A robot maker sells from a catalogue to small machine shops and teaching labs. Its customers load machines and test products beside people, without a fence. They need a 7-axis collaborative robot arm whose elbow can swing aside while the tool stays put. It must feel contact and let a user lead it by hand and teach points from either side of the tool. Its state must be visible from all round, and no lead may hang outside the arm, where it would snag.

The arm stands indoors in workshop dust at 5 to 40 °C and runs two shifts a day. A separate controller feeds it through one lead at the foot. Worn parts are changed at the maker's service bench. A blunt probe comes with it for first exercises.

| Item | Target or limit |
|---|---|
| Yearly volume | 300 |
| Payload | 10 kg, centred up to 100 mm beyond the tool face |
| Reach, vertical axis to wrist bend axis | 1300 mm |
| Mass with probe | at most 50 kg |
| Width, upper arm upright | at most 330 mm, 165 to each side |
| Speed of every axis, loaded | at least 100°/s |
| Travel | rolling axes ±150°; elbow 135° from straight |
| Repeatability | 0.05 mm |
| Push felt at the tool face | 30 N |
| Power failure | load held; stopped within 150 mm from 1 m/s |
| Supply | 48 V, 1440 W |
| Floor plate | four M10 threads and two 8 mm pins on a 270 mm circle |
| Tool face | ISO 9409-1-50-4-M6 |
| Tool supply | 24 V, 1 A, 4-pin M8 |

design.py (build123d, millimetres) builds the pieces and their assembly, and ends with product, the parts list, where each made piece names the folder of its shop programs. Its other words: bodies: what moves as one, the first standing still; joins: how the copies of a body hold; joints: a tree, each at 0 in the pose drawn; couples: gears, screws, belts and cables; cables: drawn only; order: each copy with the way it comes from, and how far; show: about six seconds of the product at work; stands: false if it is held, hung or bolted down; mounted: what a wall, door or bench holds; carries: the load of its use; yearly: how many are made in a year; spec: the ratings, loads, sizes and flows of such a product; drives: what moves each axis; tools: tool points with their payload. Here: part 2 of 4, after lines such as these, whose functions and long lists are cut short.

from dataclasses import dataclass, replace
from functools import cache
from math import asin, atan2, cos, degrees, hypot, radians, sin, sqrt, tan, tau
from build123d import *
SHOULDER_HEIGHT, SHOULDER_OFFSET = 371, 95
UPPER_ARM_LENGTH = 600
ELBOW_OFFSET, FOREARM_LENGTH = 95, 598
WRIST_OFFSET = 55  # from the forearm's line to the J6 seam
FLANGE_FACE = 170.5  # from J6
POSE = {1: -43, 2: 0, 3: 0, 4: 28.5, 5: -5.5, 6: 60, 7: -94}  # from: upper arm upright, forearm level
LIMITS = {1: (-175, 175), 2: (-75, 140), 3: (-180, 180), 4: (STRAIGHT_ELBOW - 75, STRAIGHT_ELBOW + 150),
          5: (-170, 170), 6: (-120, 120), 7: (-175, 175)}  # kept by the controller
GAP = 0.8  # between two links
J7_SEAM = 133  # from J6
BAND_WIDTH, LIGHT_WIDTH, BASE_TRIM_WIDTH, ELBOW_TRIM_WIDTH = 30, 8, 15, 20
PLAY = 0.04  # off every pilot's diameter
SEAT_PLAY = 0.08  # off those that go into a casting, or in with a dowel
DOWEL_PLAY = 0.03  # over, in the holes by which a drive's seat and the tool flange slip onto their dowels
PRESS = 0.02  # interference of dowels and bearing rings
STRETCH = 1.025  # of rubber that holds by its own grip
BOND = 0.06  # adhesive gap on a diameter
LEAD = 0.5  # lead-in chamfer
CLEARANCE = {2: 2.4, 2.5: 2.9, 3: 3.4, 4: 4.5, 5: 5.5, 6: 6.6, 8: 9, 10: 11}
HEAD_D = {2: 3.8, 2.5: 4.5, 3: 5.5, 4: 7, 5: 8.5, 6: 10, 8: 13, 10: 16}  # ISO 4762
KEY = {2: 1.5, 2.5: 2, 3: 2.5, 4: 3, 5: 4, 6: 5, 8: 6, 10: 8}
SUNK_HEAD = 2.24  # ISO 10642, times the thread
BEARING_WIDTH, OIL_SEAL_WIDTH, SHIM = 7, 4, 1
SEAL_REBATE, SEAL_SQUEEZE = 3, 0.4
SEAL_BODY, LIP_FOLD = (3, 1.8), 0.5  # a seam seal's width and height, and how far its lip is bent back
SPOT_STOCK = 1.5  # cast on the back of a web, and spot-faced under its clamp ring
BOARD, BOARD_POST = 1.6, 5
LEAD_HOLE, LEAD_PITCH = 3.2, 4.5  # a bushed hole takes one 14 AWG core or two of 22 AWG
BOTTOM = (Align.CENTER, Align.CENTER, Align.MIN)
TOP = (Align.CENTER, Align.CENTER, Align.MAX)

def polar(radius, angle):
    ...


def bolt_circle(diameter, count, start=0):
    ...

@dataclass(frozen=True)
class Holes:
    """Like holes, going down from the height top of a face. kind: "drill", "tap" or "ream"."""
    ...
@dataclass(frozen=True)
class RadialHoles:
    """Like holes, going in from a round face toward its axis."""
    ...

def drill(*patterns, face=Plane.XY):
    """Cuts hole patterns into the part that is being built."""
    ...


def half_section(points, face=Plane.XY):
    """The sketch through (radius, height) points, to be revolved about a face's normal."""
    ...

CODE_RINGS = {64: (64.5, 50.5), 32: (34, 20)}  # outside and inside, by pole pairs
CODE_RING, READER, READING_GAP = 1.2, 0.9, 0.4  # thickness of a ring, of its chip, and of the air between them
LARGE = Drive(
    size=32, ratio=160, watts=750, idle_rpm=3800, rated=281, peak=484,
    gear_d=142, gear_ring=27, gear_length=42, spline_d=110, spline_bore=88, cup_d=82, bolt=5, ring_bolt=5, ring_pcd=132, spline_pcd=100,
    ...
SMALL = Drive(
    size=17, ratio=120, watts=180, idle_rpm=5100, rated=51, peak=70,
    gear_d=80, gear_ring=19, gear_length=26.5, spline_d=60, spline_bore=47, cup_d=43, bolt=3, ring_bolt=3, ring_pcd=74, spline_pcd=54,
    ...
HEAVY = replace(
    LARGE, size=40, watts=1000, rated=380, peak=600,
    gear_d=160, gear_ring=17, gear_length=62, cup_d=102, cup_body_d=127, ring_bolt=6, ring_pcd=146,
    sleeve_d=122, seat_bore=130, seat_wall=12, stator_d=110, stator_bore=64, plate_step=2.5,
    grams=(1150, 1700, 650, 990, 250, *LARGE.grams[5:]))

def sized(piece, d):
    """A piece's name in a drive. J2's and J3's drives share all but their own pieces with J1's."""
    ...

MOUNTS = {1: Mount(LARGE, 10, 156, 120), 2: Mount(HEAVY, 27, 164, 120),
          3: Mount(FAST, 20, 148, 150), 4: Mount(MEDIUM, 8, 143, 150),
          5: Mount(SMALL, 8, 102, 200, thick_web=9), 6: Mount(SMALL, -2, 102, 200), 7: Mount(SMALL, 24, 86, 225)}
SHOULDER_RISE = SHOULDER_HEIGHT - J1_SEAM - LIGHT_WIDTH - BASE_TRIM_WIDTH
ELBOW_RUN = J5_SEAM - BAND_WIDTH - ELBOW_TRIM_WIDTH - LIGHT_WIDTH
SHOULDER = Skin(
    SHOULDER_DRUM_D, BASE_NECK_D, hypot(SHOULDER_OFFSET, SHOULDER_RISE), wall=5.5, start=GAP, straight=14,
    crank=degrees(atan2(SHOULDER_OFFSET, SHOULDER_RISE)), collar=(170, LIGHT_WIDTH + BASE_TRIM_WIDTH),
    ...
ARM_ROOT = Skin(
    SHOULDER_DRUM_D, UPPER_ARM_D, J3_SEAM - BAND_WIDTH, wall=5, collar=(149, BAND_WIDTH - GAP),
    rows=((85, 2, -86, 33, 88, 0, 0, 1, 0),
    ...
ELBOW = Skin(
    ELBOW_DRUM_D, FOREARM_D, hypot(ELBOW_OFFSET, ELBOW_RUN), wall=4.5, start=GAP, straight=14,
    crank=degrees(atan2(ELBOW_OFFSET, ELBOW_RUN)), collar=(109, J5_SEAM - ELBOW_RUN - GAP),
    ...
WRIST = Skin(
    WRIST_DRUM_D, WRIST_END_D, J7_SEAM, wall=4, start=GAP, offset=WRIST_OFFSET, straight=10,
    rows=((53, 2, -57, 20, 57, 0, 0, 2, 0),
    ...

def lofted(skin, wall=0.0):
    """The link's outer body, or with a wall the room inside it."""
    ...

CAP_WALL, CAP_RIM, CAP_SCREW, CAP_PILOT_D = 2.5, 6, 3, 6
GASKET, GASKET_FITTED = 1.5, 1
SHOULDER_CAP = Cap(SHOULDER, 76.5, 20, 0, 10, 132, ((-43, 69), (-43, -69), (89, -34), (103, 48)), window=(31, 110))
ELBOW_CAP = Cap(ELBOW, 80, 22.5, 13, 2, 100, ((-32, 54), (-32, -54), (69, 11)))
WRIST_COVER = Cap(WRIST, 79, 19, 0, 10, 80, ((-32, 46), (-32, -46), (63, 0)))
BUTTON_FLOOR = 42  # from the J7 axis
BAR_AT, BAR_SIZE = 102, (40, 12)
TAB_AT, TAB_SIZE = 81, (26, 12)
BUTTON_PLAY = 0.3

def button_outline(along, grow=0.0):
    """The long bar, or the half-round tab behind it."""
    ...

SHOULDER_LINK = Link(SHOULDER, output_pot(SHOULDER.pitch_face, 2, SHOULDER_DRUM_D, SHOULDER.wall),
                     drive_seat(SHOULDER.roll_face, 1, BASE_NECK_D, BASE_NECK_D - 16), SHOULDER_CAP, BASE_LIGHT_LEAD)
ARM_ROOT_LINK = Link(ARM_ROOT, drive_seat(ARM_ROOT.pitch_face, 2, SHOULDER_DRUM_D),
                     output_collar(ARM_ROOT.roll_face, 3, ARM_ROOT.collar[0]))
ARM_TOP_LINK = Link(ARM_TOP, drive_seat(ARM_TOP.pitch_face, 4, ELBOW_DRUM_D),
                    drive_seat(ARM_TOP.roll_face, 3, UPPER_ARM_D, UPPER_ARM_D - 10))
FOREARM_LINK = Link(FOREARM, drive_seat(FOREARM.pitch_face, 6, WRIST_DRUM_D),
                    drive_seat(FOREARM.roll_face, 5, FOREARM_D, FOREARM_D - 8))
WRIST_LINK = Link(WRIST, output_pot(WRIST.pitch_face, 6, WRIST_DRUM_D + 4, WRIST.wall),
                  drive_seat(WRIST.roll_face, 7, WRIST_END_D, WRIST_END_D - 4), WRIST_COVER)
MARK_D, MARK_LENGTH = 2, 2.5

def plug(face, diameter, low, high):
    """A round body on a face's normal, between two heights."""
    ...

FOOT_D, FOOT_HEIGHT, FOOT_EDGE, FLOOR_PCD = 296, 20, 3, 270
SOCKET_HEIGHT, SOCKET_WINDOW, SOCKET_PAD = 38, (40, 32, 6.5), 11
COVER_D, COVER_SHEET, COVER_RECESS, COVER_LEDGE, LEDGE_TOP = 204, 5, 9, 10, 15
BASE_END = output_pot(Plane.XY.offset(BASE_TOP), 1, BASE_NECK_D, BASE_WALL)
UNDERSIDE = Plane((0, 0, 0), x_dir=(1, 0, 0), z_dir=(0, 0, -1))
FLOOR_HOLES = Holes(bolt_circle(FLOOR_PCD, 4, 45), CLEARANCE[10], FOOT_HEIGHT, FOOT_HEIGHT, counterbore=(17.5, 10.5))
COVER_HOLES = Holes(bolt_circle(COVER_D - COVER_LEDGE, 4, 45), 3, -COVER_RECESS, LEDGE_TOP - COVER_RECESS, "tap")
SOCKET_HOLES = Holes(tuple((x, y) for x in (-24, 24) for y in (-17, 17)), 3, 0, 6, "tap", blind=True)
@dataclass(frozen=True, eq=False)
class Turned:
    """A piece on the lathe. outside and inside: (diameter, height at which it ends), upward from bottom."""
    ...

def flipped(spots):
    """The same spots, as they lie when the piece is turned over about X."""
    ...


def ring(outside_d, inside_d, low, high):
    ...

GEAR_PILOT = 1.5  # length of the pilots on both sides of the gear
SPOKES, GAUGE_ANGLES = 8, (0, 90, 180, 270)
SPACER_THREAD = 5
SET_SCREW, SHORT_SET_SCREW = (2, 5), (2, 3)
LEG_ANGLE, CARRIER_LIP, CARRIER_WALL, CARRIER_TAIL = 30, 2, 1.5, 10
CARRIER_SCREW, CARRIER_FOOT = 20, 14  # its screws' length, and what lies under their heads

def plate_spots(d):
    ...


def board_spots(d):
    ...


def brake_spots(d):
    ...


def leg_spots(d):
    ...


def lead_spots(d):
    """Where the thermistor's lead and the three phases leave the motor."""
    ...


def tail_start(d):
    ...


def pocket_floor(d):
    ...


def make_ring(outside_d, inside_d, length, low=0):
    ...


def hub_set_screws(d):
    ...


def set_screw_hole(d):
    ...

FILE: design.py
def make_clamp_ring(d):
    """Hard steel under the hub screws' heads: it spreads their full preload to less than 120 MPa on the web."""
    with BuildPart() as clamp:
        with BuildSketch():
            Circle(d.clamp_d / 2)
            Circle(d.hub_pcd - d.clamp_d / 2, mode=Mode.SUBTRACT)
            with Locations(*d.hub_spots):
                Circle(CLEARANCE[d.hub_bolt] / 2, mode=Mode.SUBTRACT)
        extrude(amount=d.clamp)
    return clamp.part


# ------------------------------------------------------------------ the bought parts of a drive
BRIM, CUP_WALL = 3, 0.6
CUP_TEETH, CUP_FLOOR, CUP_BORE, CUP_SEAL = 24, 45, 32, 1.5  # of the cup type gear; the last is the room for its tube seal


def raceway(d, play):
    """The crossed rollers' track, upward."""
    back, front = (CUP_FLOOR, d.still_front) if d.cup_body_d else (BRIM, d.gear_ring)
    r, z, half = d.spline_d / 2 + 1.5 + play, (back + front) / 2, d.bolt - 0.5
    return [(r, z - half), (r + half, z), (r, z + half), (r, front)]


def flatted_bore(d, low, high):
    with BuildSketch(Plane.XY.offset(low)) as bore:
        Circle(d.nose_d / 2)
        Rectangle(d.nose_d + 2, d.flats, mode=Mode.INTERSECT)
    extrude(bore.sketch, high - low, mode=Mode.SUBTRACT)


def ring_holes(d):
    return Holes(d.sleeve_spots + d.link_spots, CLEARANCE[d.ring_bolt], d.gear_ring, d.gear_ring)


def make_flexspline(d):
    """The hat-shaped flexspline with the outer ring of the crossed roller bearing."""
    cup, outside, track = d.cup_d / 2, (d.gear_d - SEAT_PLAY) / 2, raceway(d, 0.04)
    with BuildPart() as flexspline:
        revolve(half_section([(d.spline_d / 2, 0), (outside, 0), (outside, d.gear_ring), *track[::-1], (track[0][0], BRIM), (cup, BRIM),
                              (cup, d.nose_end), (cup - CUP_WALL, d.nose_end), (cup - CUP_WALL, BRIM - CUP_WALL),
                              (d.spline_d / 2, BRIM - CUP_WALL)]), Axis.Z)
        drill(ring_holes(d))
    return flexspline.part


def spline_threads(d):
    return Holes(bolt_circle(d.spline_pcd, 16), d.bolt, d.gear_length, d.sensor_rim + 1.5, blind=True)


def make_circular_spline(d):
    """The circular spline with the inner ring and the rollers."""
    cup, teeth, track = d.cup_d / 2, d.gear_ring - 4, raceway(d, 0)
    with BuildPart() as spline:
        revolve(half_section([(cup + 2, BRIM + 1), (track[0][0], BRIM + 1), *track, (d.spline_d / 2, d.gear_ring),
                              (d.spline_d / 2, d.gear_length), (d.spline_bore / 2, d.gear_length), (d.spline_bore / 2, d.nose_end),
                              (cup + 0.05, d.nose_end), (cup + 0.05, teeth), (cup + 2, teeth)]), Axis.Z)
        drill(spline_threads(d))
    return spline.part


def make_wave_generator(d):
    cam, hub, front = d.cup_d / 2 - CUP_WALL - 0.05, d.nose_d / 2 + 4, d.nose_end
    with BuildPart() as generator:
        revolve(half_section([(0, d.nose_start), (hub, d.nose_start), (hub, front - d.sensor_rim), (cam, front - d.sensor_rim),
                              (cam, front), (0, front)]), Axis.Z)
        flatted_bore(d, d.nose_start, front)
        revolve(ring(d.circlip.room_d, 0, d.circlip_back, front), Axis.Z, mode=Mode.SUBTRACT)
    return generator.part


def make_cup_flexspline(d):
    """The cup with the output flange, which is the inner ring of the crossed roller bearing."""
    cup, track, recess = d.cup_d / 2, raceway(d, 0), d.gear_length - 2 * GEAR_PILOT
    with BuildPart() as flexspline:
        revolve(half_section([(cup - CUP_WALL, BRIM), (cup, BRIM), (cup, CUP_FLOOR + 1), (track[0][0], CUP_FLOOR + 1), *track,
                              (d.spline_d / 2, d.still_front), (d.spline_d / 2, d.gear_length), (d.spline_bore / 2, d.gear_length),
                              (d.spline_bore / 2, recess), (CUP_BORE / 2, recess), (CUP_BORE / 2, CUP_FLOOR), (cup - CUP_WALL, CUP_FLOOR)]), Axis.Z)
        drill(spline_threads(d))
    return flexspline.part


def make_cup_spline(d):
    """The circular spline with the housing, which is the bearing's outer ring."""
    cup, body, outside, track = d.cup_d / 2, d.cup_body_d / 2, (d.gear_d - SEAT_PLAY) / 2, raceway(d, 0.04)
    with BuildPart() as spline:
        revolve(half_section([(d.spline_d / 2, 0), (outside, 0), (outside, d.gear_ring), (body, d.gear_ring), (body, d.still_front), *track[::-1],
                              (track[0][0], CUP_TEETH), (cup + 0.05, CUP_TEETH), (cup + 0.05, BRIM), (d.spline_d / 2, BRIM)]), Axis.Z)
        drill(ring_holes(d))
    return spline.part


def make_cup_generator(d):
    """It sits on the nose of the size 32 rotor shaft and reaches back round the sleeve's boss."""
    cam, boss, front = d.cup_d / 2 - CUP_WALL - 0.05, d.bearing_d / 2 + 5, CUP_FLOOR - CUP_SEAL
    with BuildPart() as generator:
        revolve(half_section([(0, d.nose_start), (boss, d.nose_start), (boss, BRIM), (cam, BRIM), (cam, CUP_TEETH - 4), (boss, CUP_TEETH - 4),
                              (boss, front), (0, front)]), Axis.Z)
        flatted_bore(d, d.nose_start, front)
        revolve(ring(d.circlip.room_d, 0, d.circlip_back, front), Axis.Z, mode=Mode.SUBTRACT)
    return generator.part


def make_circlip(d):
    """Holds the wave generator against the rotor shaft's shoulder."""
    clip = d.circlip
    with BuildPart() as circlip:
        with BuildSketch():
            Circle(clip.groove_d / 2 + clip.band)
            Circle(clip.groove_d / 2, mode=Mode.SUBTRACT)
            Rectangle(clip.room_d, 2, align=(Align.MIN, Align.CENTER), mode=Mode.SUBTRACT)
            with Locations(*(polar((clip.groove_d + clip.band) / 2, a) for a in (-13, 13))):
                Circle(clip.band / 4, mode=Mode.SUBTRACT)
        extrude(amount=clip.thickness)
    return circlip.part


def make_stator(d):
    back = d.stack_front - d.stack
    with BuildPart() as stator:
        revolve(ring(d.stator_d - BOND, d.stator_bore, back, d.stack_front), Axis.Z)
        revolve(ring(d.stator_d - 4, d.stator_bore + 2, back - d.winding, d.stack_front + d.winding), Axis.Z)
    return stator.part


def make_rotor(d):
    """The magnet ring, 0.5 inside the stator."""
    return make_ring(d.stator_bore - 1, d.journal + 2, d.stack, d.stack_front - d.stack)


BRAKE_GRIP = {2: 8, 3: 11.5}  # under the heads of its screws


def make_brake(d):
    """End plate, armature, springs and coil; the disc runs in the slot between plate and armature."""
    with BuildPart() as brake:
        revolve(ring(d.brake_d - PLAY, d.nose_d + 6, d.brake_back, d.brake_front), Axis.Z)
        revolve(ring(d.brake_pcd - 5, d.nose_d, d.brake_front - 4.2, d.brake_front - 1.8), Axis.Z, mode=Mode.SUBTRACT)
        drill(Holes(flipped(brake_spots(d)), CLEARANCE[d.brake_bolt], -d.brake_back, d.brake_length,
                    counterbore=(HEAD_D[d.brake_bolt] + 0.4, d.brake_length - BRAKE_GRIP[d.brake_bolt])), face=UNDERSIDE)
    return brake.part


def make_brake_disc(d):
    with BuildPart() as disc:
        revolve(ring(d.brake_pcd - 6, 0, d.brake_front - 4, d.brake_front - 2), Axis.Z)
        revolve(ring(d.nose_d + 4, 0, d.brake_back - 0.5, tail_start(d)), Axis.Z)
        flatted_bore(d, d.shaft_end, d.brake_front)
    return disc.part


def make_code_ring(pole_pairs):
    return make_ring(*CODE_RINGS[pole_pairs], CODE_RING)


def make_block(*size):
    with BuildPart() as block:
        Box(*size, align=BOTTOM)
    return block.part


def ball_row(bearing, play=0.0, mode=Mode.ADD):
    with Locations((0, 0, bearing.width / 2)):
        Torus((bearing.bore + bearing.outside_d) / 4, bearing.ball_d / 2 + play, mode=mode)


def make_bearing_inner_ring(bearing):
    with BuildPart() as inner:
        revolve(ring(bearing.bore + bearing.ball_d - 0.2, bearing.bore, 0, bearing.width), Axis.Z)
        ball_row(bearing, 0.02, Mode.SUBTRACT)
    return inner.part


def make_bearing_outer_ring(bearing):
    """With the row of balls and their seals."""
    with BuildPart() as outer:
        revolve(ring(bearing.outside_d, bearing.bore + bearing.ball_d + 0.2, 0, bearing.width), Axis.Z)
        ball_row(bearing)
    return outer.part


def make_oil_seal(d):
    outside, lip = d.oil_seal_d / 2, d.journal / 2
    with BuildPart() as seal:
        revolve(half_section([(lip + 1, 0), (outside, 0), (outside, OIL_SEAL_WIDTH), (outside - 1.2, OIL_SEAL_WIDTH), (outside - 1.2, 1.2),
                              (lip + 1.8, 1.2), (lip + 1, 3.5), (lip, 3.5), (lip, 2.8)]), Axis.Z)
    return seal.part


def make_bearing_shim(d):
    """Chosen at assembly for 0.02 of end play, so that the wave generator's thrust meets a shoulder both ways."""
    return make_ring(d.bearing_d - 0.4, d.bearing_d - 4.6, SHIM)


def make_lip_seal(outside_d):
    """Its steel-backed body sits in the rebate round a drive. Its thin lip leans outward and folds into the room over the body,
    so it lies on the next link with about 3 N and drags under 0.1 N m. Drawn as it is before fitting."""
    (width, height), r, tip = SEAL_BODY, (outside_d + SEAL_SQUEEZE) / 2, SEAL_REBATE + GAP + LIP_FOLD
    with BuildPart() as seal:
        revolve(half_section([(r - width, 0), (r, 0), (r, height), (r - width + 0.6, height), (r - 0.3, tip - 0.3), (r - 0.6, tip),
                              (r - width, height + 0.2)]), Axis.Z)
    return seal.part


def make_tube_seal(d):
    """It grips the cable tube, and its lip runs on the wave generator: no grease gets down the rotor shaft to brake and encoders."""
    bore, r = (d.tube_d - SEAL_SQUEEZE) / 2, d.circlip.room_d / 2 - 1
    back, lip = d.gear_length - GEAR_PILOT, d.nose_end - SEAL_SQUEEZE
    with BuildPart() as seal:
        revolve(half_section([(bore, back), (r + 1, back), (r + 2.8, lip), (r + 2.2, lip), (r + 1, back - 1), (bore, back - 1)]), Axis.Z)
    return seal.part


def make_cup_seal(d):
    """The cup type gear's tube seal sits in the cup's bore."""
    bore, seat, r = d.tube_d / 2 + 0.5, (CUP_BORE + SEAL_SQUEEZE) / 2, d.circlip.room_d / 2
    lip = CUP_FLOOR - CUP_SEAL - SEAL_SQUEEZE
    with BuildPart() as seal:
        revolve(half_section([(bore, CUP_FLOOR + 4), (seat, CUP_FLOOR + 4), (seat, CUP_FLOOR), (r, CUP_FLOOR), (r + 1.8, lip), (r + 1.2, lip),
                              (r, CUP_FLOOR - 1), (bore, CUP_FLOOR - 1)]), Axis.Z)
    return seal.part


GRIP_LENGTH, GRIP_SQUEEZE, BUSH_LENGTH, BUSH_WALL, GUIDE_BORE = 3.5, 1.05, 7, 0.4, 2.5
POWER_D, WRIST_POWER_D = 3, 1.4  # 12 AWG as far as the elbow, then two cores of 20 AWG a pole
PHASE_D = {40: 2.4, 32: 2.4, 25: 2, 17: 1.2}  # 14 AWG, 16 AWG, and two cores of 22 AWG a phase
BUS_D, WRIST_BUS_D = 2.2, 1.8  # three cores of 24 AWG as far as the elbow, then of 26
AUX_D, THIN_D, LINK_D = 1.8, 1.2, 0.8  # five cores of 28 AWG; four screened; one
LANES = {"gauge": 18, "minus": 78, "stop": 147, "bus": 201, "plus": 270, "aux": 336}  # spaced by the leads' widths


def lane_spot(d, lane, turn=0):
    return polar(d.tube_bore / 4, turn - LANES[lane])


def make_harness_grip(d):
    """One sits in the cable tube's front and one in the carrier's neck, so the coil between them takes the joint's turn, and no plug does.
    Drawn as it is before fitting: its seat squeezes it, which closes each hole on its lead."""
    power, bus = (2 * WRIST_POWER_D, WRIST_BUS_D) if d is SMALL else (POWER_D, BUS_D)
    with BuildPart() as grip:
        Cylinder(d.tube_bore * GRIP_SQUEEZE / 2, GRIP_LENGTH, align=BOTTOM)
        for lane, lead_d in (("plus", power), ("minus", power), ("bus", bus), ("stop", bus), ("aux", AUX_D), ("gauge", THIN_D)):
            drill(Holes((lane_spot(d, lane),), lead_d, GRIP_LENGTH, GRIP_LENGTH))
    return grip.part


def guide_length(d):
    return round(d.plate_front - d.drive_board + BOARD)


def make_lead_guide(d):
    """A stiff tube that takes one phase from the rear plate past both code rings to the back of the drive board."""
    return make_ring(LEAD_HOLE - BOND, GUIDE_BORE, guide_length(d))


def make_lead_bush(length=BUSH_LENGTH):
    return make_ring(LEAD_HOLE * STRETCH, LEAD_HOLE - 2 * BUSH_WALL, length)


def make_strain_gauge():
    return make_block(3.5, 8, 0.3)


def make_board_header(d):
    """A plug on the back of the sensor board in a socket under the drive board, as one block."""
    return make_block(*HEADER_SIZE, d.board_gap)


def make_thermal_pad(d):
    """Fills the gap between carrier and drive board; the bridge's transistors and shunts sink into it."""
    return make_block(*LAYOUTS[d.board_d].pad_size, d.floor_back - d.drive_board)


COUPLING_SIZE, COUPLING_AT = (16, 24, 8), {3: 44, 4: 36}
FUSE_HOLDER_SIZE, FUSE_SIZE, FUSE_AT = (12, 24, 14), (4, 11, 6), 34


def make_harness_connector():
    """Drawn as one block with the plug at each of its ends."""
    return make_block(*COUPLING_SIZE)


def make_wrist_fuse():
    with BuildPart() as holder:
        Box(*FUSE_HOLDER_SIZE, align=BOTTOM)
        with Locations((0, 0, FUSE_HOLDER_SIZE[2])):
            Box(*FUSE_SIZE, align=BOTTOM)
    return holder.part


def make_earth_lug():
    with BuildPart() as lug:
        with BuildSketch():
            Circle(4)
            Rectangle(4, EARTH_BARREL, align=(Align.CENTER, Align.MAX))
            Circle(2.15, mode=Mode.SUBTRACT)
        extrude(amount=EARTH_LUG)
        with Locations((0, 2.5 - EARTH_BARREL, 0)):
            Box(4, 5, 4, align=BOTTOM)
    return lug.part


def make_keypad_screw():
    with BuildPart() as screw:
        Cylinder(2, 1.6, align=BOTTOM)
        Cylinder(1.1, 6.5, align=TOP)
    return screw.part


def hex_socket(thread, top, depth):
    with BuildSketch(Plane.XY.offset(top)) as socket:
        RegularPolygon(KEY[thread] / 2, 6, major_radius=False)
    extrude(socket.sketch, -depth, mode=Mode.SUBTRACT)


def make_cap_screw(thread, length):
    with BuildPart() as screw:
        Cylinder(HEAD_D[thread] / 2, thread, align=BOTTOM)
        Cylinder(thread / 2, length, align=TOP)
        hex_socket(thread, thread, 0.55 * thread)
    return screw.part


def make_countersunk_screw(thread, length):
    r, head = thread / 2, SUNK_HEAD * thread / 2
    with BuildPart() as screw:
        revolve(half_section([(0, 0), (head, 0), (r, r - head), (r, -length), (0, -length)]), Axis.Z)
        hex_socket(thread - 1, 0, 0.44 * thread)
    return screw.part


def make_set_screw(thread, length):
    r, tip = thread / 2, 0.12 * thread
    with BuildPart() as screw:
        revolve(half_section([(0, 0), (r, 0), (r, tip - length), (r - tip, -length), (0, -length)]), Axis.Z)
        with BuildSketch():
            RegularPolygon(0.45 * r, 6, major_radius=False)
        extrude(amount=-0.75 * thread, mode=Mode.SUBTRACT)
    return screw.part


def make_dowel(d):
    with BuildPart() as dowel:
        Cylinder(d.bolt / 2, d.dowel_length, align=BOTTOM)
        chamfer(dowel.edges().filter_by(GeomType.CIRCLE), d.bolt / 10)
    return dowel.part


def make_standoff(thread, length):
    with BuildPart() as standoff:
        with BuildSketch():
            RegularPolygon(HEAD_D[thread] / 2, 6, major_radius=False)
        extrude(amount=length)
        Cylinder(thread / 2, SPACER_THREAD, align=TOP)
        drill(Holes(((0, 0),), thread, length, min(length - 0.8, 7), blind=True))
    return standoff.part


# ------------------------------------------------------------------ boards
@dataclass(frozen=True)
class Socket:
    """On a drive board. facing: the way that its mouth points, from straight outward; None if it stands upright.
    The leads leave its plug at reach from the socket's middle, at that height and pitch; a long socket's pins lie behind that middle."""
    angle: float
    radius: float
    facing: float = None
    reach: float = 3.5
    height: float = 1.2
    pitch: float = 4
    behind: float = 0


@dataclass(frozen=True)
class Layout:
    """One size of the round boards, seen from the rear: the bridge with its thermal pad, the header, the notches
    for the leads (from the axis) and for the carrier's legs (from the axis, and wide), and the sockets."""
    bridge_angle: float
    pad_radius: float
    pad_size: tuple
    header_radius: float
    lead_notch: float
    leg_notch: tuple
    sockets: dict


LAYOUTS = {90: Layout(140, 29, (17, 40), 38, 32.5, (34, 30), {
               "motor": Socket(64, 27, -100, 18, 4, 6.5, 7), "power in": Socket(184, 28.5, -100, 18, 4, -7.2, 7),
               "power out": Socket(240, 28.5, 100, 18, 4, 7.2, 7), "bus in": Socket(318, 25, 180), "bus out": Socket(328, 38.5, 180),
               "brake": Socket(17, 40.5), "aux": Socket(0, 24), "gauge": Socket(286, 40.5)}),
           64: Layout(120, 21, (10, 29), 22, 21, (24, 16), {
               "motor": Socket(120, 25, 180), "power in": Socket(202, 25.5, 180), "power out": Socket(322, 25.5, 180),
               "bus in": Socket(240, 26.5, 180), "bus out": Socket(278, 26.5, 180),
               "brake": Socket(25, 27, 180), "aux": Socket(80, 26.5, 180), "gauge": Socket(44, 27, 180)})}
LEAD_NOTCH = 13  # the motor's and the brake's leads pass both round boards here
HEADER_SIZE, HEADER_ANGLE = (3.4, 17.8), 260  # 2 x 14 at 1.27
THERMISTOR_ANGLE = 26  # its socket is on the front of the sensor board
BASE_PLUGS = {"power in": (-24, 4), "power out": (22, 4), "bus in": (-21, -22), "bus out": (21, -22)}
TOOL_PLUGS = {"aux": (17, 0), "port": (2, -15)}
KEYPAD_PLUGS = {"aux": (30, 0), 1: (22, 17), -1: (22, -17)}
BASE_BOARD_SIZE = (80, 60)
BASE_BOARD_SPOTS = tuple((x, y) for x in (-35, 35) for y in (-25, 25))
BASE_BOARD_AT = -20
TOOL_BOARD_D, TOOL_BOARD_BORE, TOOL_BOARD_SPOTS = 52, 14, bolt_circle(45, 2, 60)
PORT_NOTCH = (18, 14)  # behind the tool port: from the axis, and wide
PORT_LEAD = [(TOOL_PLUGS["port"][0] - x, TOOL_PLUGS["port"][1] + y, BOARD + z) for x, y, z in ((23, 8, 2.6), (16, 0, 1.2), (3.5, 0, 1.2))]
KEYPAD_OUTLINE = ((-15, -28), (6, -35), (37, -27), (50, -13), (50, 13), (37, 27), (6, 35), (-15, 28))
KEYPAD_SPOTS = ((38.5, 15), (38.5, -15), (-3, 22), (-3, -22))
KEYPAD_BOARD_TOP, KEYPAD_MAT, KEY_SWITCH = 4, 3.4, 2.3  # the first above the cover's joint face, the others above the board


def round_outline(d, bore):
    with BuildSketch() as outline:
        Circle(d.board_d / 2)
        Circle(bore / 2, mode=Mode.SUBTRACT)
        with Locations((LAYOUTS[d.board_d].lead_notch, 0)):
            RectangleRounded(20, LEAD_NOTCH, 1.5, align=(Align.MIN, Align.CENTER), mode=Mode.SUBTRACT)
        with Locations(*board_spots(d)):
            Circle(d.rear_bolt / 2 + 0.1, mode=Mode.SUBTRACT)
    return outline.sketch


def make_sensor_board(d):
    radius, width = LAYOUTS[d.board_d].leg_notch
    with BuildPart() as board:
        with BuildSketch():
            add(round_outline(d, d.board_bores[0]))
            with Locations(*PolarLocations(radius, 3, -LEG_ANGLE), *PolarLocations(radius, 1, -LEG_ANGLE / 2)):  # one runs into the leads' notch
                RectangleRounded(20, width, 1, align=(Align.MIN, Align.CENTER), mode=Mode.SUBTRACT)
        extrude(amount=BOARD)
    return board.part


def make_drive_board(d):
    with BuildPart() as board:
        extrude(round_outline(d, d.board_bores[1]), BOARD)
    return board.part


def make_base_board():
    with BuildPart() as board:
        with BuildSketch():
            RectangleRounded(*BASE_BOARD_SIZE, 3)
            with Locations(*BASE_BOARD_SPOTS):
                Circle(1.6, mode=Mode.SUBTRACT)
        extrude(amount=BOARD)
    return board.part


def make_tool_board():
    with BuildPart() as board:
        with BuildSketch():
            Circle(TOOL_BOARD_D / 2)
            Circle(TOOL_BOARD_BORE / 2, mode=Mode.SUBTRACT)
            with Locations(*TOOL_BOARD_SPOTS):
                Circle(1.35, mode=Mode.SUBTRACT)
            with PolarLocations(PORT_NOTCH[0], 1, PORT.angles[0]):
                RectangleRounded(20, PORT_NOTCH[1], 1.5, align=(Align.MIN, Align.CENTER), mode=Mode.SUBTRACT)
        extrude(amount=BOARD)
    return board.part


def keypad_outline(hole_d):
    with BuildSketch() as outline:
        Polygon(*KEYPAD_OUTLINE, align=None)
        fillet(outline.vertices(), 5)
        with Locations(*KEYPAD_SPOTS):
            Circle(hole_d / 2, mode=Mode.SUBTRACT)
    return outline.sketch


def make_keypad_board():
    with BuildPart() as board:
        extrude(keypad_outline(2.4), BOARD)
    return board.part


# ------------------------------------------------------------------ caps, gaskets and keypad
CAP_SEAT, CAP_WELL_D = 2.4, 7  # the screws' heads lie in wells
WELL_FLARE, WELL_RUN = 10, 14  # which flare open toward the rim
BOSS_DRAFT = 1
KEY_BAR, KEY_BAR_SIZE = 4, (13, 36)
KEY_ROUND, KEY_ROUND_D = 36, 16
KEY_ARC_CENTRE, KEY_ARC_RADII, KEY_ARC_ANGLES = 10, (20, 28), (27, 84)
KEY_PLAY, KEY_PROUD = 0.4, 0.6
KEYPAD_BOSS_D, KEYPAD_RIB, KEYPAD_SQUEEZE = 4.6, 1.2, 0.6
KEY_SWITCHES = ((KEY_BAR, 0), (KEY_ROUND, 0),
                *((KEY_ARC_CENTRE + x, y) for x, y in (polar(sum(KEY_ARC_RADII) / 2, side * sum(KEY_ARC_ANGLES) / 2) for side in (1, -1))))
PIN_HOLE = Holes(((34, 27),), 1.5, 20, 7, blind=True)  # beside the keys


def drafted_pin(x, y, d, low, high):
    """A boss or a mould's pin that widens upward from d."""
    return Solid.make_cone(d / 2, d / 2 + (high - low) * tan(radians(BOSS_DRAFT)), high - low, Plane((x, y, low)))


def drafted_well(x, y, d, low):
    """A screw's well, or the boss round it."""
    root = Vector(polar(d / 2, 90 + WELL_FLARE))
    mouth = root + Vector(polar(WELL_RUN, WELL_FLARE))
    with BuildPart() as well:
        with BuildSketch(Plane((x, y, low), x_dir=(x, y, 0), z_dir=(0, 0, 1))):
            with BuildLine():
                Polyline(root, mouth, (mouth.X, -mouth.Y), (root.X, -root.Y))
                ThreePointArc((root.X, -root.Y), (-d / 2, 0), root)
            make_face()
        extrude(amount=45, taper=-BOSS_DRAFT)
    return well.part.solid()


@cache
def cap_dome(cap, wall=0.0, low=GASKET_FITTED):
    """The skin, or the room inside the cap's wall, above the joint face and in that face's coordinates."""
    with BuildPart() as dome:
        add(cap.face.location.inverse() * lofted(cap.skin, wall))
        add(plug(Plane.XY, 1.6 * cap.skin.drum_d, low, 100), mode=Mode.INTERSECT)
    return dome.part


def key_outlines(grow=0.0):
    """A bar, a round key and two curved keys."""
    with BuildSketch() as keys:
        with Locations((KEY_ARC_CENTRE, 0)):
            Circle(KEY_ARC_RADII[1])
            Circle(KEY_ARC_RADII[0], mode=Mode.SUBTRACT)
            Polygon((0, 0), *(polar(60, a) for a in KEY_ARC_ANGLES), align=None, mode=Mode.INTERSECT)
        fillet(keys.vertices(), 1.5)
        mirror(about=Plane.XZ)
        with Locations((KEY_BAR, 0)):
            SlotOverall(*KEY_BAR_SIZE[::-1], rotation=90)
        with Locations((KEY_ROUND, 0)):
            Circle(KEY_ROUND_D / 2)
        if grow:
            offset(amount=grow)
    return keys.sketch


def cap_bosses(cap):
    """Screw bosses, whose tips locate the cap in its link; in the wrist cover also those that carry the keypad's board,
    and the rib that seals on the mat all round the keys."""
    bosses = [drafted_well(x, y, CAP_WELL_D + 3, GASKET_FITTED) for x, y in cap.screws]
    if cap is WRIST_COVER:
        bosses += [drafted_pin(x, y, KEYPAD_BOSS_D, KEYPAD_BOARD_TOP, 45) - Solid.make_cone(0.9, 0.8, 6, Plane((x, y, KEYPAD_BOARD_TOP)))
                   for x, y in KEYPAD_SPOTS]
        edge = Pos(0, 0, KEYPAD_BOARD_TOP + KEYPAD_MAT - KEYPAD_SQUEEZE) * keypad_outline(KEYPAD_BOSS_D).face().outer_wire()
        outside, inside = (Solid.extrude_taper(Face(edge.offset_2d(-0.6 - inset)), (0, 0, 40), draft) for inset, draft in ((0, -0.6), (KEYPAD_RIB, 0.6)))
        bosses.append(outside - inside)
    return bosses


def cap_pilots(cap):
    return [drafted_pin(x, y, CAP_PILOT_D - 0.3, -1, GASKET_FITTED) for x, y in cap.screws]


@cache
def cap_openings(cap):
    openings = [drafted_well(x, y, CAP_WELL_D, CAP_SEAT) + drafted_pin(x, y, CLEARANCE[CAP_SCREW], -1, CAP_SEAT) for x, y in cap.screws]
    if cap is WRIST_COVER:
        low = KEYPAD_BOARD_TOP + KEYPAD_MAT
        openings += [Solid.extrude(Pos(0, 0, low) * key, Vector(0, 0, 40)) for key in key_outlines(KEY_PLAY).faces()]
        openings.append(drafted_pin(*PIN_HOLE.spots[0], PIN_HOLE.d, PIN_HOLE.top - PIN_HOLE.depth, PIN_HOLE.top))
    return openings


def moulded_cap(cap):
    dome, room, openings = cap_dome(cap), cap_dome(cap, CAP_WALL, -2).cut(*cap_bosses(cap)), cap_openings(cap)
    with BuildPart() as shell:
        add(dome)
        add(room, mode=Mode.SUBTRACT)
        add(cap_pilots(cap))
        add(openings, mode=Mode.SUBTRACT)
    return shell.part


def make_shoulder_cap():
    return moulded_cap(SHOULDER_CAP)


def make_elbow_cap():
    return moulded_cap(ELBOW_CAP)


def make_wrist_cover():
    return moulded_cap(WRIST_COVER)


def make_gasket(cap):
    """Closed-cell foam, squeezed by a third under the cap's rim."""
    rim = cap_dome(cap).faces().filter_by(Plane.XY)[0].outer_wire()
    edge = [Vector(p.X, p.Y) for p in (rim @ (k / 36) for k in range(36))]
    edge = [p - p.normalized() * 0.6 for p in edge]
    with BuildPart() as gasket:
        with BuildSketch():
            with BuildLine():
                for k in range(0, len(edge), 2):
                    ThreePointArc(edge[k - 2], edge[k - 1], edge[k])
            make_face()
            Circle(cap.opening_d / 2 + 4, mode=Mode.SUBTRACT)
            if cap.window:
                with Locations((cap.window[0], 0)):
                    Circle(cap.window[1] / 2 + 4, mode=Mode.SUBTRACT)
            with Locations(*cap.screws):
                Circle(CAP_PILOT_D / 2, mode=Mode.SUBTRACT)
        extrude(amount=GASKET)
    return gasket.part


KEY_SKIRT, KEY_SKIRT_WALL, KEY_PLUNGER_D = 1.6, 0.5, 4  # each key hangs over its switch in a thin skirt


@cache
def keypad_body():
    crown = Pos(0, 0, KEY_PROUD) * cap_dome(WRIST_COVER)
    with BuildPart() as pad:
        extrude(Pos(0, 0, KEYPAD_BOARD_TOP + 1) * key_outlines(), 45, (0, 0, 1))
        add(crown, mode=Mode.INTERSECT)
        extrude(Pos(0, 0, KEYPAD_BOARD_TOP) * keypad_outline(KEYPAD_BOSS_D - SEAL_SQUEEZE), KEYPAD_MAT)
    return pad.part


def make_keypad():
    """Its keys sink 0.5 by bending their skirts, and are listed with no joints."""
    body, hollows = keypad_body(), key_outlines(KEY_SKIRT)
    with BuildPart() as pad:
        add(body)
        extrude(Pos(0, 0, KEYPAD_BOARD_TOP) * hollows, KEYPAD_MAT - KEY_SKIRT_WALL, (0, 0, 1), mode=Mode.SUBTRACT)
        with Locations(*((x, y, KEYPAD_BOARD_TOP + KEY_SWITCH) for x, y in KEY_SWITCHES)):
            Cylinder(KEY_PLUNGER_D / 2, KEYPAD_MAT - KEY_SWITCH, align=BOTTOM)
    return pad.part


BUTTON_CROWN = {BAR_AT: 48.5, TAB_AT: 51.5}  # radius about the J7 axis
SWITCH_BODY, SWITCH_STEM, SWITCH_COLLAR = (5, 5, 1.6), (2.4, 2.3), (0.8, 1.1)
BUTTON_TRAVEL, BUTTON_BOARD, BUTTON_WALL, BAR_HOLLOW = 0.5, 0.8, 1.5, 30
BUTTON_SWITCHES = {BAR_AT: ((-8, 0), (8, 0)), TAB_AT: ((0, -0.7),)}

def button_hollow(along, play=0.0):
    """The room under a button."""
    with BuildSketch() as hollow:
        if along == BAR_AT:
            SlotOverall(BAR_HOLLOW - 2 * play, BAR_SIZE[1] - 2 * (BUTTON_WALL + play))
        else:
            add(button_outline(along, -BUTTON_WALL - play))
    return hollow.sketch


def make_button(along):
    """A silicone cap. Its rim is bonded all round to the pocket's floor, and its roof bends down on the switches."""
    with BuildPart() as button:
        extrude(button_outline(along), 12, (0, 0, 1))
        with Locations((0, 0, -BUTTON_FLOOR)):
            Cylinder(BUTTON_CROWN[along], 30, rotation=(90, 0, 0), mode=Mode.INTERSECT)
        fillet(button.faces().sort_by(Axis.Z)[-1].edges(), 0.8)
        extrude(button_hollow(along), BUTTON_BOARD + SWITCH_STEM[1], (0, 0, 1), mode=Mode.SUBTRACT)
    return button.part


def make_button_board(along):
    with BuildPart() as board:
        extrude(button_hollow(along, BUTTON_PLAY), BUTTON_BOARD, (0, 0, 1))
    return board.part


def make_button_switch():
    low, high = SWITCH_COLLAR
    with BuildPart() as switch:
        Box(*SWITCH_BODY, align=BOTTOM)
        revolve(ring(SWITCH_STEM[0] + 1.3, 0, low - BUTTON_TRAVEL, high), Axis.Z, mode=Mode.SUBTRACT)
        revolve(ring(SWITCH_STEM[0] + 0.1, 0, low, SWITCH_BODY[2]), Axis.Z, mode=Mode.SUBTRACT)
    return switch.part


def make_switch_stem():
    with BuildPart() as stem:
        revolve(ring(SWITCH_STEM[0] + 1.2, 0, *SWITCH_COLLAR), Axis.Z)
        revolve(ring(SWITCH_STEM[0], 0, SWITCH_COLLAR[0], SWITCH_STEM[1]), Axis.Z)
    return stem.part


# ------------------------------------------------------------------ rings and bands
LED_STRIP = (1.2, 5)  # thickness and width
RING_PLAY = 0.2


def light_ring_shape(skin):
    """The status light's diffuser; the LED strip lies in its rebate."""
    bore = skin.collar[0] + RING_PLAY
    return Turned(0, [(skin.tube_d, LIGHT_WIDTH)], [(bore + 2 * LED_STRIP[0], LED_STRIP[1] + 0.5), (bore, LIGHT_WIDTH)])


def trim_ring_shape(skin, width):
    return Turned(0, [(skin.tube_d, width)], [(skin.collar[0] + RING_PLAY, width)], LEAD)


def band_shape(skin):
    """It grips its collar: the bore is drawn as it is moulded."""
    return Turned(0, [(skin.tube_d, BAND_WIDTH - GAP)], [(round(skin.collar[0] / STRETCH, 1), BAND_WIDTH - GAP)], LEAD)


def make_turned_ring(shape):
    with BuildPart() as part:
        revolve(shape.section(), Axis.Z)
    return part.part


def make_light_ring(skin):
    return make_turned_ring(light_ring_shape(skin))


def make_trim_ring(skin, width):
    return make_turned_ring(trim_ring_shape(skin, width))


def make_band(skin):
    return make_turned_ring(band_shape(skin))


def make_led_strip(skin):
    return make_ring(skin.collar[0] + 2 * LED_STRIP[0], skin.collar[0] + BOND, LED_STRIP[1])


# ------------------------------------------------------------------ flange and tool; z is the distance from J6
FLANGE_D, FLANGE_SKIRT_D, FLANGE_SKIRT, FLANGE_BLEND = 76, 88, 4, 5
PILOT_D, RECESS_D, PILOT_LENGTH = 63, 31.5, 6.5  # ISO 9409-1-50-4-M6
PILOT_EDGE, PILOT_ROOT = 1, 1  # the chamfer on pilot and recess, and the radius at the pilot's foot
FLANGE_SHOULDER = FLANGE_FACE - PILOT_LENGTH
FLANGE_PLATE_D, FLANGE_PLATE_BACK = 73, 161.5
FLANGE_WEB = J7_SEAM + GAP + MOUNTS[7].hub_depth
FLANGE_FLOOR, FLANGE_ROOM_D = FLANGE_WEB + SMALL.web, 53
FLANGE_SCREWS = bolt_circle(67, 8, 22.5)
FLANGE_DOWELS, FLANGE_DOWEL_OUT = (polar(29, 90), polar(29, 280)), 3.5  # they carry J7's torque and fit one way only
TOOL_SCREWS = bolt_circle(50, 4, 45)  # ISO 9409-1-50-4-M6
TOOL_DOWEL = bolt_circle(50, 1)
PORT = RadialHoles(FLANGE_D, FLANGE_FACE - 15.5, (170,), 8, 12.5, pitch=1)  # M8 x 1 connector, IEC 61076-2-104
PORT_HEXAGON, PORT_NOSE = 10, 8.8
PORT_THREAD, PORT_CUPS = 6, 3.5
PORT_SEAT_D, PORT_SEAT_DEPTH = 12.5, 0.8  # a spot face for its O-ring
PORT_SEAT = Plane(PORT.places(-PORT_SEAT_DEPTH)[0])
FLANGE_MARK = RadialHoles(FLANGE_SKIRT_D, J7_SEAM + GAP + FLANGE_SKIRT / 2, (90,), MARK_D, 0.5)  # J7's zero
ROD_DISC, ROD_D, ROD_LENGTH, ROD_END = 5, 18, 95, 8
FLANGE_HOUSING = Turned(J7_SEAM + GAP, [(FLANGE_SKIRT_D, J7_SEAM + GAP + FLANGE_SKIRT), (FLANGE_D, FLANGE_SHOULDER)],
                        [(SMALL.spline_d + 3, FLANGE_WEB), (SMALL.spigot_d, FLANGE_FLOOR), (FLANGE_ROOM_D, FLANGE_PLATE_BACK),
                         (FLANGE_PLATE_D, FLANGE_SHOULDER)])
FLANGE_HOUSING_HOLES = [Holes(SMALL.hub_spots, CLEARANCE[SMALL.hub_bolt], FLANGE_FLOOR, SMALL.web),
                        Holes(SMALL.hub_dowel, SMALL.bolt, FLANGE_FLOOR, SMALL.web, "ream"),
                        Holes(TOOL_BOARD_SPOTS, 2.5, FLANGE_FLOOR, SMALL.web, "tap"),
                        Holes(FLANGE_SCREWS, 2.5, FLANGE_PLATE_BACK, 7, "tap", blind=True),
                        Holes(FLANGE_DOWELS, SMALL.bolt - PRESS, FLANGE_PLATE_BACK, SMALL.dowel_length - FLANGE_DOWEL_OUT, "ream", blind=True)]
TOOL_FLANGE = Turned(FLANGE_PLATE_BACK, [(FLANGE_PLATE_D - SEAT_PLAY, FLANGE_SHOULDER), (PILOT_D - 0.02, FLANGE_FACE)], [], LEAD, PILOT_EDGE)
TOOL_FLANGE_HOLES = [Holes(TOOL_SCREWS, 6, FLANGE_FACE, FLANGE_FACE - FLANGE_PLATE_BACK, "tap"),  # through, and closed by the tool's screws
                     Holes(TOOL_DOWEL, 6, FLANGE_FACE, 6.2, "ream", blind=True),
                     Holes(FLANGE_SCREWS, CLEARANCE[2.5], FLANGE_SHOULDER, FLANGE_SHOULDER - FLANGE_PLATE_BACK)]
TOOL_FLANGE_DOWELS = Holes(flipped(FLANGE_DOWELS), SMALL.bolt + DOWEL_PLAY, -FLANGE_PLATE_BACK, FLANGE_DOWEL_OUT + 0.5, "ream", blind=True)
HEAD_SCALLOPS = Holes(FLANGE_SCREWS, 6, FLANGE_FACE, PILOT_LENGTH, blind=True)
ROD_TOOL = Turned(FLANGE_FACE - 5, [(RECESS_D - PLAY, FLANGE_FACE), (PILOT_D, FLANGE_FACE + ROD_DISC), (ROD_D, FLANGE_FACE + ROD_LENGTH)], [], LEAD)
ROD_TOOL_HOLES = Holes(TOOL_SCREWS, CLEARANCE[6], FLANGE_FACE + ROD_DISC, ROD_DISC)


def make_flange_housing():
    with BuildPart() as housing:
        revolve(FLANGE_HOUSING.section(), Axis.Z)
        fillet(housing.edges().filter_by(GeomType.CIRCLE).filter_by(lambda e: abs(e.radius - FLANGE_D / 2) < 0.01).sort_by(Axis.Z)[0], FLANGE_BLEND)
        drill(*FLANGE_HOUSING_HOLES, PORT, FLANGE_MARK)
        add(plug(PORT_SEAT, PORT_SEAT_D, 0, 2 * PORT_SEAT_DEPTH), mode=Mode.SUBTRACT)
    return housing.part


def make_tool_flange():
    with BuildPart() as flange:
        revolve(TOOL_FLANGE.section(), Axis.Z)
        fillet(flange.edges().filter_by(GeomType.CIRCLE).filter_by(lambda e: abs(e.radius - PILOT_D / 2) < 0.1).sort_by(Axis.Z)[0], PILOT_ROOT)
        revolve(half_section([(0, FLANGE_FACE), (RECESS_D / 2 + PILOT_EDGE, FLANGE_FACE), (RECESS_D / 2, FLANGE_FACE - PILOT_EDGE),
                              (RECESS_D / 2, FLANGE_SHOULDER), (0, FLANGE_SHOULDER)]), Axis.Z, mode=Mode.SUBTRACT)
        drill(HEAD_SCALLOPS, *TOOL_FLANGE_HOLES)
        drill(TOOL_FLANGE_DOWELS, face=UNDERSIDE)
    return flange.part


def make_rod_tool():
    with BuildPart() as tool:
        revolve(half_section([(0, ROD_TOOL.bottom), *ROD_TOOL.contour(ROD_TOOL.outside, 1)[:-2], (ROD_D / 2, ROD_TOOL.top), (0, ROD_TOOL.top)]), Axis.Z)
        fillet(tool.edges().sort_by(Axis.Z)[-1], ROD_END)
        drill(ROD_TOOL_HOLES)
    return tool.part


def make_tool_port():
    with BuildPart() as port:
        Cylinder(PORT.d / 2, PORT_THREAD, align=TOP)
        with BuildSketch():
            RegularPolygon(PORT_HEXAGON / 2, 6, major_radius=False)
        extrude(amount=2.5)
        Cylinder(PORT.d / 2, PORT_NOSE, align=BOTTOM)
        drill(Holes(((0, 0),), 6, PORT_NOSE, PORT_NOSE, blind=True))
        with PolarLocations(1.7, 4):
            Cylinder(0.5, 5, align=BOTTOM)
            Cylinder(0.6, PORT_THREAD + PORT_CUPS, align=TOP)
    return port.part


# ------------------------------------------------------------------ in the base
COVER_CLEARANCES = Holes(COVER_HOLES.spots, CLEARANCE[3], COVER_SHEET, COVER_SHEET)
COVER_TAPS = Holes(tuple((x + BASE_BOARD_AT, y) for x, y in BASE_BOARD_SPOTS), 3, COVER_SHEET, COVER_SHEET, "tap")
EARTH_TAP = Holes(((-70, 45),), 4, COVER_SHEET, COVER_SHEET, "tap")
EARTH_LUG, EARTH_BARREL = 1, 11
SOCKET_FLANGE, SOCKET_DEPTH = (58, 44, 3), 24


def make_bottom_cover():
    with BuildPart() as cover:
        Cylinder(COVER_D / 2, COVER_SHEET, align=BOTTOM)
        drill(COVER_CLEARANCES, COVER_TAPS, EARTH_TAP)
    return cover.part


def make_base_socket():
    width, height, corner = SOCKET_WINDOW
    with BuildPart() as socket:
        with BuildSketch():
            RectangleRounded(*SOCKET_FLANGE[:2], 4)
        extrude(amount=SOCKET_FLANGE[2])
        with BuildSketch():
            RectangleRounded(width - 0.6, height - 0.6, corner)
        extrude(amount=-SOCKET_DEPTH)
        with BuildSketch(Plane.XY.offset(SOCKET_FLANGE[2])):
            RectangleRounded(width - 5, height - 5, corner - 2)
            with GridLocations(5, 5, 4, 2):
                Circle(0.8, mode=Mode.SUBTRACT)
            with GridLocations(16, 17, 2, 2):
                Circle(2, mode=Mode.SUBTRACT)
        extrude(amount=-14, mode=Mode.SUBTRACT)
        drill(Holes(SOCKET_HOLES.spots, CLEARANCE[3], SOCKET_FLANGE[2], SOCKET_FLANGE[2]))
    return socket.part


# ------------------------------------------------------------------ where the links stand
BODIES = ["base", "shoulder", "upper arm root", "upper arm top", "elbow", "forearm", "wrist", "flange"]
FLOOR_SCREW, FLOOR_SCREW_SEAT = 20, FOOT_HEIGHT - FLOOR_HOLES.counterbore[1]
FRAMES = [Pos(0, 0, FLOOR_SCREW - FLOOR_SCREW_SEAT)]  # the foot stands on the steel plate that takes its screws
for step in (Rot(0, 0, POSE[1]), Pos(SHOULDER_OFFSET, 0, SHOULDER_HEIGHT) * Rot(0, POSE[2], 0), Rot(0, 0, POSE[3]),
             Pos(0, 0, UPPER_ARM_LENGTH) * Rot(0, POSE[4], 0), Pos(0, 0, ELBOW_OFFSET) * Rot(POSE[5], 0, 0),
             Pos(FOREARM_LENGTH, 0, 0) * Rot(0, POSE[6], 0), Rot(POSE[7], 0, 0)):
    FRAMES.append(FRAMES[-1] * step)


def link_place(body, origin, along, inward):
    return FRAMES[body] * Plane(origin, x_dir=along, z_dir=Vector(along).cross(Vector(inward))).location


AT = {0: FRAMES[0],
      1: link_place(1, (SHOULDER_OFFSET, 0, SHOULDER_HEIGHT), (-SHOULDER_OFFSET, 0, -SHOULDER_RISE), (0, 1, 0)),
      2: link_place(2, (0, 0, 0), (0, 0, 1), (0, -1, 0)),
      3: link_place(3, (0, 0, UPPER_ARM_LENGTH), (0, 0, -1), (0, 1, 0)),
      4: link_place(4, (0, 0, 0), (ELBOW_RUN, 0, ELBOW_OFFSET), (0, -1, 0)),
      5: link_place(5, (FOREARM_LENGTH, WRIST_OFFSET, 0), (-1, 0, 0), (0, 1, 0)),
      6: link_place(6, (0, WRIST_OFFSET, 0), (1, 0, 0), (0, -1, 0)),
      7: link_place(7, (0, 0, 0), (0, 1, 0), (0, 0, 1))}
OVER = Rot(180, 0, 0)

# A pitch drive goes into the link that has no cap there, a roll drive into the outer link (J7's into the wrist);
# the other link is screwed to its torque sensor
SEATS = {1: (1, SHOULDER_LINK.roll), 2: (2, ARM_ROOT_LINK.pitch), 3: (3, ARM_TOP_LINK.roll), 4: (3, ARM_TOP_LINK.pitch),
         5: (5, FOREARM_LINK.roll), 6: (5, FOREARM_LINK.pitch), 7: (6, WRIST_LINK.roll)}
DRIVEN = {1: (0, BASE_END.face), 2: (1, SHOULDER.pitch_face), 3: (2, ARM_ROOT.roll_face), 4: (4, ELBOW.pitch_face),
          5: (4, ELBOW.roll_face), 6: (6, WRIST.pitch_face), 7: (7, UNDERSIDE.offset(-J7_SEAM - GAP))}
HOUSING = {j: AT[body] * end.face.offset(-MOUNTS[j].sunk).location for j, (body, end) in SEATS.items()}
OUTPUT = {j: AT[body] * face.offset(MOUNTS[j].sunk + GAP).location * OVER for j, (body, face) in DRIVEN.items()}

# ------------------------------------------------------------------ copies, joins and the order of assembly
places, bodies, joins, screws_used = {}, {name: [] for name in BODIES}, [], set()


def point(frame, x=0, y=0, z=0):
    return [round(v, 4) for v in (frame * Pos(x, y, z)).position]


def direction(frame, x=0, y=0, z=0):
    return [round(v, 7) for v in ((frame * Pos(x, y, z)).position - frame.position).normalized()]


def fit(piece, place, body):
    """Books one more copy of a piece and gives its name."""
    places.setdefault(piece, []).append(place)
    name = f"{piece}-{len(places[piece])}"
    bodies.setdefault(BODIES[body] if isinstance(body, int) else body, []).append(name)
    return name


def put(copies, frame, side, travel):
    """A step of the order: the copies come in along the frame's z, from that side."""
    return {"put": [copies] if isinstance(copies, str) else copies, "from": direction(frame, z=side), "travel": travel}


def screw_in(thread, length, frame, spots, z, side, body):
    """A step that fits cap screws whose heads bear at the height z, from that side. Those that clamp metal get thread locker."""
    screws_used.add((thread, length))
    turn = Pos(0, 0, 0) if side > 0 else OVER
    return put([fit(f"Screw M{thread:g}x{length}", frame * Pos(x, y, z) * turn, body) for x, y in spots], frame, side, length + 1)


def built_aside(name, steps, frame, side, travel):
    return [{"group": name, "steps": steps}, put("@" + name, frame, side, travel)]


SCREW_LENGTHS = {40: (25, 40), 32: (35, 45), 25: (30, 40), 17: (25, 30)}  # gear to sleeve, gear to link
HUB_SCREWS = {1: 30, 2: 30, 3: 30, 4: 20, 5: 16, 6: 16, 7: 12}  # their lengths, by joint
CLAMPED = (1, 2, 3, 4, 6)  # at J5 and J7 the heads bear on turned 7075, and need no clamp ring
JOINT_AXES = {1: (0, 0, 1), 2: (0, 1, 0), 3: (0, 0, 1), 4: (0, 1, 0), 5: (1, 0, 0), 6: (0, 1, 0), 7: (1, 0, 0)}
motors, gears = {}, {}


def twist(j):
    """How far joint j's output stands turned in its housing from the middle of its range, where the harness lies untwisted."""
    along = round(Vector(direction(FRAMES[j], *JOINT_AXES[j])).dot(Vector(direction(HOUSING[j], z=1))))
    return (POSE[j] - sum(LIMITS[j]) / 2) * along * (-1 if SEATS[j][0] == j else 1)


def build_drive(j):
    """The steps that build joint j's drive on the bench and screw it into its link."""
    d, housing, output = MOUNTS[j].drive, HOUSING[j], OUTPUT[j]
    still, driven, spinning = SEATS[j][0], DRIVEN[j][0], f"J{j} rotor"
    to_sleeve, to_link = SCREW_LENGTHS[d.size]
    held, turning = ("Circular spline", "Flexspline") if d.cup_body_d else ("Flexspline", "Circular spline")

    def part(name, body, shift=Pos(0, 0, 0)):
        return fit(sized(name, d), (output if body == driven else housing) * shift, body)

    sleeve, stator, plate, brake, gear = (part(name, still) for name in ("Drive sleeve", "Stator", "Rear plate", "Brake", held))
    shaft, rotor, disc, generator, fast_hub = (part(name, spinning) for name in ("Rotor shaft", "Rotor", "Brake disc", "Wave generator", "Motor encoder hub"))
    spline, tube, slow_hub = (part(name, driven) for name in (turning, "Cable tube", "Output encoder hub"))
    sensor = part("Torque sensor", driven, Pos(0, 0, d.gear_length - LARGE.gear_length if d is HEAVY else 0))
    carrier, circlip = part("Bearing carrier", still), part("Circlip", spinning, Pos(0, 0, d.circlip_back))
    fast_ring = fit(f"Code ring {d.pole_pairs}", housing * Pos(0, 0, d.motor_ring_seat) * OVER, spinning)
    slow_ring = fit(f"Code ring {d.pole_pairs}", output * Pos(0, 0, d.output_ring_seat), driven)
    set_screw_at = housing * set_screw_hole(d).places(-PLAY / 2)[0]
    locking = hub_set_screws(d)
    hub_screws_at = [output * place for place in locking.places(d.tube_flat + SHORT_SET_SCREW[1] - locking.outside_d / 2)]
    oil_seal = part("Oil seal", still, Pos(0, 0, d.boss_front - OIL_SEAL_WIDTH))
    shim = part("Bearing shim", still, Pos(0, 0, d.plate_front - BEARING_WIDTH - SHIM))
    front, rear, tail = ([fit(f"Bearing {bearing.name} {name} ring", housing * Pos(0, 0, z), body) for name, body in (("outer", still), ("inner", inside))]
                         for bearing, z, inside in ((d.bearing, -d.front_wall, spinning), (d.bearing, d.plate_front - BEARING_WIDTH, spinning),
                                                    (d.tube_bearing, d.tube_bearing_back, driven)))
    gauges = [fit("Strain gauge", output * Rot(0, 0, a) * Pos(d.pocket_radius, 0, pocket_floor(d)), driven) for a in GAUGE_ANGLES]
    hub_dowel = part("Dowel", driven, Pos(*d.hub_dowel[0], d.hub_face - d.dowel_length / 2 - 1))
    seat_dowel = part("Dowel", still, Pos(*d.seat_dowel[0], -d.flange - d.dowel_length / 2 + 1))
    sensor_board = fit(f"Sensor board {d.board_d}", housing * Pos(0, 0, d.sensor_board) * OVER, still)
    drive_board = fit(f"Drive board {d.board_d}", housing * Pos(0, 0, d.drive_board) * OVER, still)
    layout = LAYOUTS[d.board_d]
    header, pad = (fit(f"{name} {d.board_d}", housing * Rot(0, 0, -angle) * Pos(radius, 0, d.drive_board), still) for name, angle, radius in
                   (("Board header", HEADER_ANGLE, layout.header_radius), ("Thermal pad", layout.bridge_angle, layout.pad_radius)))
    posts, spacers = ([fit(f"Standoff M{d.rear_bolt:g}x{length}", housing * Pos(x, y, z) * OVER * Rot(0, 0, 30), still) for x, y in board_spots(d)]
                      for length, z in ((d.standoff, d.plate_back), (d.board_gap, d.sensor_top)))
    lip_seal = fit(f"Lip seal {MOUNTS[j].seal_d}", housing * Pos(0, 0, MOUNTS[j].sunk - SEAL_REBATE), still)
    grip = part("Harness grip", driven, Rot(0, 0, d.groove_angle + LANES["gauge"]) * Pos(0, 0, d.grip_back))
    fixed_grip, tube_seal = part("Harness grip", still, Pos(0, 0, d.neck_back)), part("Tube seal", driven)
    thermistor, *phases = lead_spots(d)
    bush = fit("Motor lead bush", housing * Pos(*thermistor, d.plate_back), still)
    guides = [fit(f"Lead guide {guide_length(d)}", housing * Pos(x, y, d.plate_front) * OVER, still) for x, y in phases]
    motors[j], gears[j] = [stator, rotor], [generator, spline]
    # Nothing is bonded round a wearing part: gear, seals, bearings and brake come out by screws and the circlip.
    joins.extend([[oil_seal, sleeve, "press"], [front[0], sleeve, "press"], [front[1], shaft, "press"], [rear[1], shaft, "press"],
                  [stator, sleeve, "glue"], [rotor, shaft, "glue"], [circlip, shaft, "snap"], [fast_ring, fast_hub, "glue"],
                  [tube, sensor, "glue"], [slow_ring, slow_hub, "glue"], [tail[1], slow_hub, "press"], *([gauge, sensor, "glue"] for gauge in gauges),
                  [hub_dowel, sensor, "press"], [seat_dowel, sleeve, "press"], [header, sensor_board, "solder"], [pad, carrier, "glue"],
                  [lip_seal, castings[still], "press"], [grip, tube, "press"], [fixed_grip, carrier, "press"],
                  [tube_seal, spline if d.cup_body_d else tube, "press"], [bush, plate, "press"], *([guide, plate, "glue"] for guide in guides)])
    on_sensor = [{"put": [sensor]}, put(gauges, output, 1, 20), put(hub_dowel, output, 1, 15), put(tube, output, -1, 25), put(grip, output, 1, 20)]
    if d.cup_body_d:
        gearing = [put(generator, housing, 1, 50), put(circlip, housing, 1, 15),
                   *built_aside(f"J{j} gear", [{"put": [gear, spline]}, put(tube_seal, housing, -1, 60)], housing, 1, 50)]
    else:
        gearing = [put([gear, spline, generator], housing, 1, 50), put(circlip, housing, 1, 15)]
        on_sensor.append(put(tube_seal, output, -1, d.tube_length))
    steps = [
        {"put": [sleeve]}, put(front, housing, -1, 60), put(stator, housing, -1, 50),
        *built_aside(f"J{j} rotor", [{"put": [shaft]}, put(rotor, housing, -1, 70), put(rear, housing, -1, 45)], housing, -1, 100),
        put(oil_seal, housing, 1, 40), put(shim, housing, -1, 40), put(plate, housing, -1, 45), put([bush, *guides], housing, -1, 30),
        screw_in(d.rear_bolt, 10 if d.plate_step else 12, housing, plate_spots(d), d.plate_back + d.plate_step, -1, still),
        put([brake, disc], housing, -1, 35),
        screw_in(d.brake_bolt, 12 if d is SMALL else 20, housing, brake_spots(d), d.brake_front - BRAKE_GRIP[d.brake_bolt], -1, still),
        *built_aside(f"J{j} motor encoder", [{"put": [fast_hub]}, put(fast_ring, housing, -1, 10)], housing, -1, 10),
        put(fit("Set screw", set_screw_at, spinning), set_screw_at, 1, 60),
        *gearing, screw_in(d.ring_bolt, to_sleeve, housing, d.sleeve_spots, d.gear_ring, 1, still),
        *built_aside(f"J{j} sensor", on_sensor, output, 1, d.tube_length + 5),
        screw_in(d.bolt, 2 * d.sensor_rim, output, d.spline_spots, d.gear_length + d.sensor_rim, 1, driven),
        put(posts, housing, -1, 45),
        *built_aside(f"J{j} sensor board", [{"put": [sensor_board]}, put(header, housing, -1, 10)], housing, -1, 20),
        put(spacers, housing, -1, 15),
        *built_aside(f"J{j} output encoder", [{"put": [slow_hub]}, put(slow_ring, housing, 1, 10), put(tail, housing, -1, 10),
                                              *(put(fit("Short set screw", seat, driven), seat, 1, 12) for seat in hub_screws_at)], housing, -1, 15),
        *built_aside(f"J{j} carrier", [{"put": [carrier]}, put([fixed_grip, pad], housing, -1, 10)], housing, -1, 45),
        screw_in(d.rear_bolt, CARRIER_SCREW, housing, leg_spots(d), d.plate_back - CARRIER_FOOT, -1, still),
        put(drive_board, housing, -1, 15),
        screw_in(d.rear_bolt, 5, housing, board_spots(d), d.drive_board - BOARD, -1, still), put(seat_dowel, housing, -1, 12)]
    return [*built_aside(f"J{j} drive", steps, housing, 1, 130), screw_in(d.ring_bolt, to_link, housing, d.link_spots, d.gear_ring, 1, still),
            put(lip_seal, housing, 1, 70)]


# Where both ends of a length of harness lie in closed links, it parts at a coupling on the web between them
COUPLINGS = {j: AT[DRIVEN[j][0]] * DRIVEN[j][1].location * OVER * Pos(COUPLING_AT[j], 0, MOUNTS[j].hub_depth + MOUNTS[j].web + stock)
             for j, stock in ((3, 0), (4, SPOT_STOCK))}
WRIST_FUSE_AT = COUPLINGS[4] * Pos(-COUPLING_AT[4] - FUSE_AT, 0, 0)  # under the elbow cap, where the wire gets thinner


def screw_to_hub(j, web):
    """The clamp ring and the screws through a web into joint j's torque sensor, and the coupling and fuse that the web carries."""
    d, body = MOUNTS[j].drive, DRIVEN[j][0]
    seat, steps = d.hub_face + MOUNTS[j].web, []
    if j in CLAMPED:
        steps.append(put(fit(sized("Clamp ring", d), OUTPUT[j] * Pos(0, 0, seat), body), OUTPUT[j], 1, 10))
        seat += d.clamp
    steps.append(screw_in(d.hub_bolt, HUB_SCREWS[j], OUTPUT[j], d.hub_spots, seat, 1, body))
    if j in COUPLINGS:
        coupling = fit("Harness connector", COUPLINGS[j], body)
        joins.append([coupling, web, "glue"])
        steps.append(put(coupling, OUTPUT[j], 1, 10))
    if j == 4:
        fuse = fit("Wrist fuse", WRIST_FUSE_AT, body)
        joins.append([fuse, web, "glue"])
        steps.append(put(fuse, OUTPUT[j], 1, 10))
    return steps


def fit_output_flange(j):
    body, face = DRIVEN[j]
    flange = fit(f"Output flange {MOUNTS[j].drive.size}", AT[body] * face.location, body)
    return [put(flange, OUTPUT[j], 1, 30), *screw_to_hub(j, flange)]
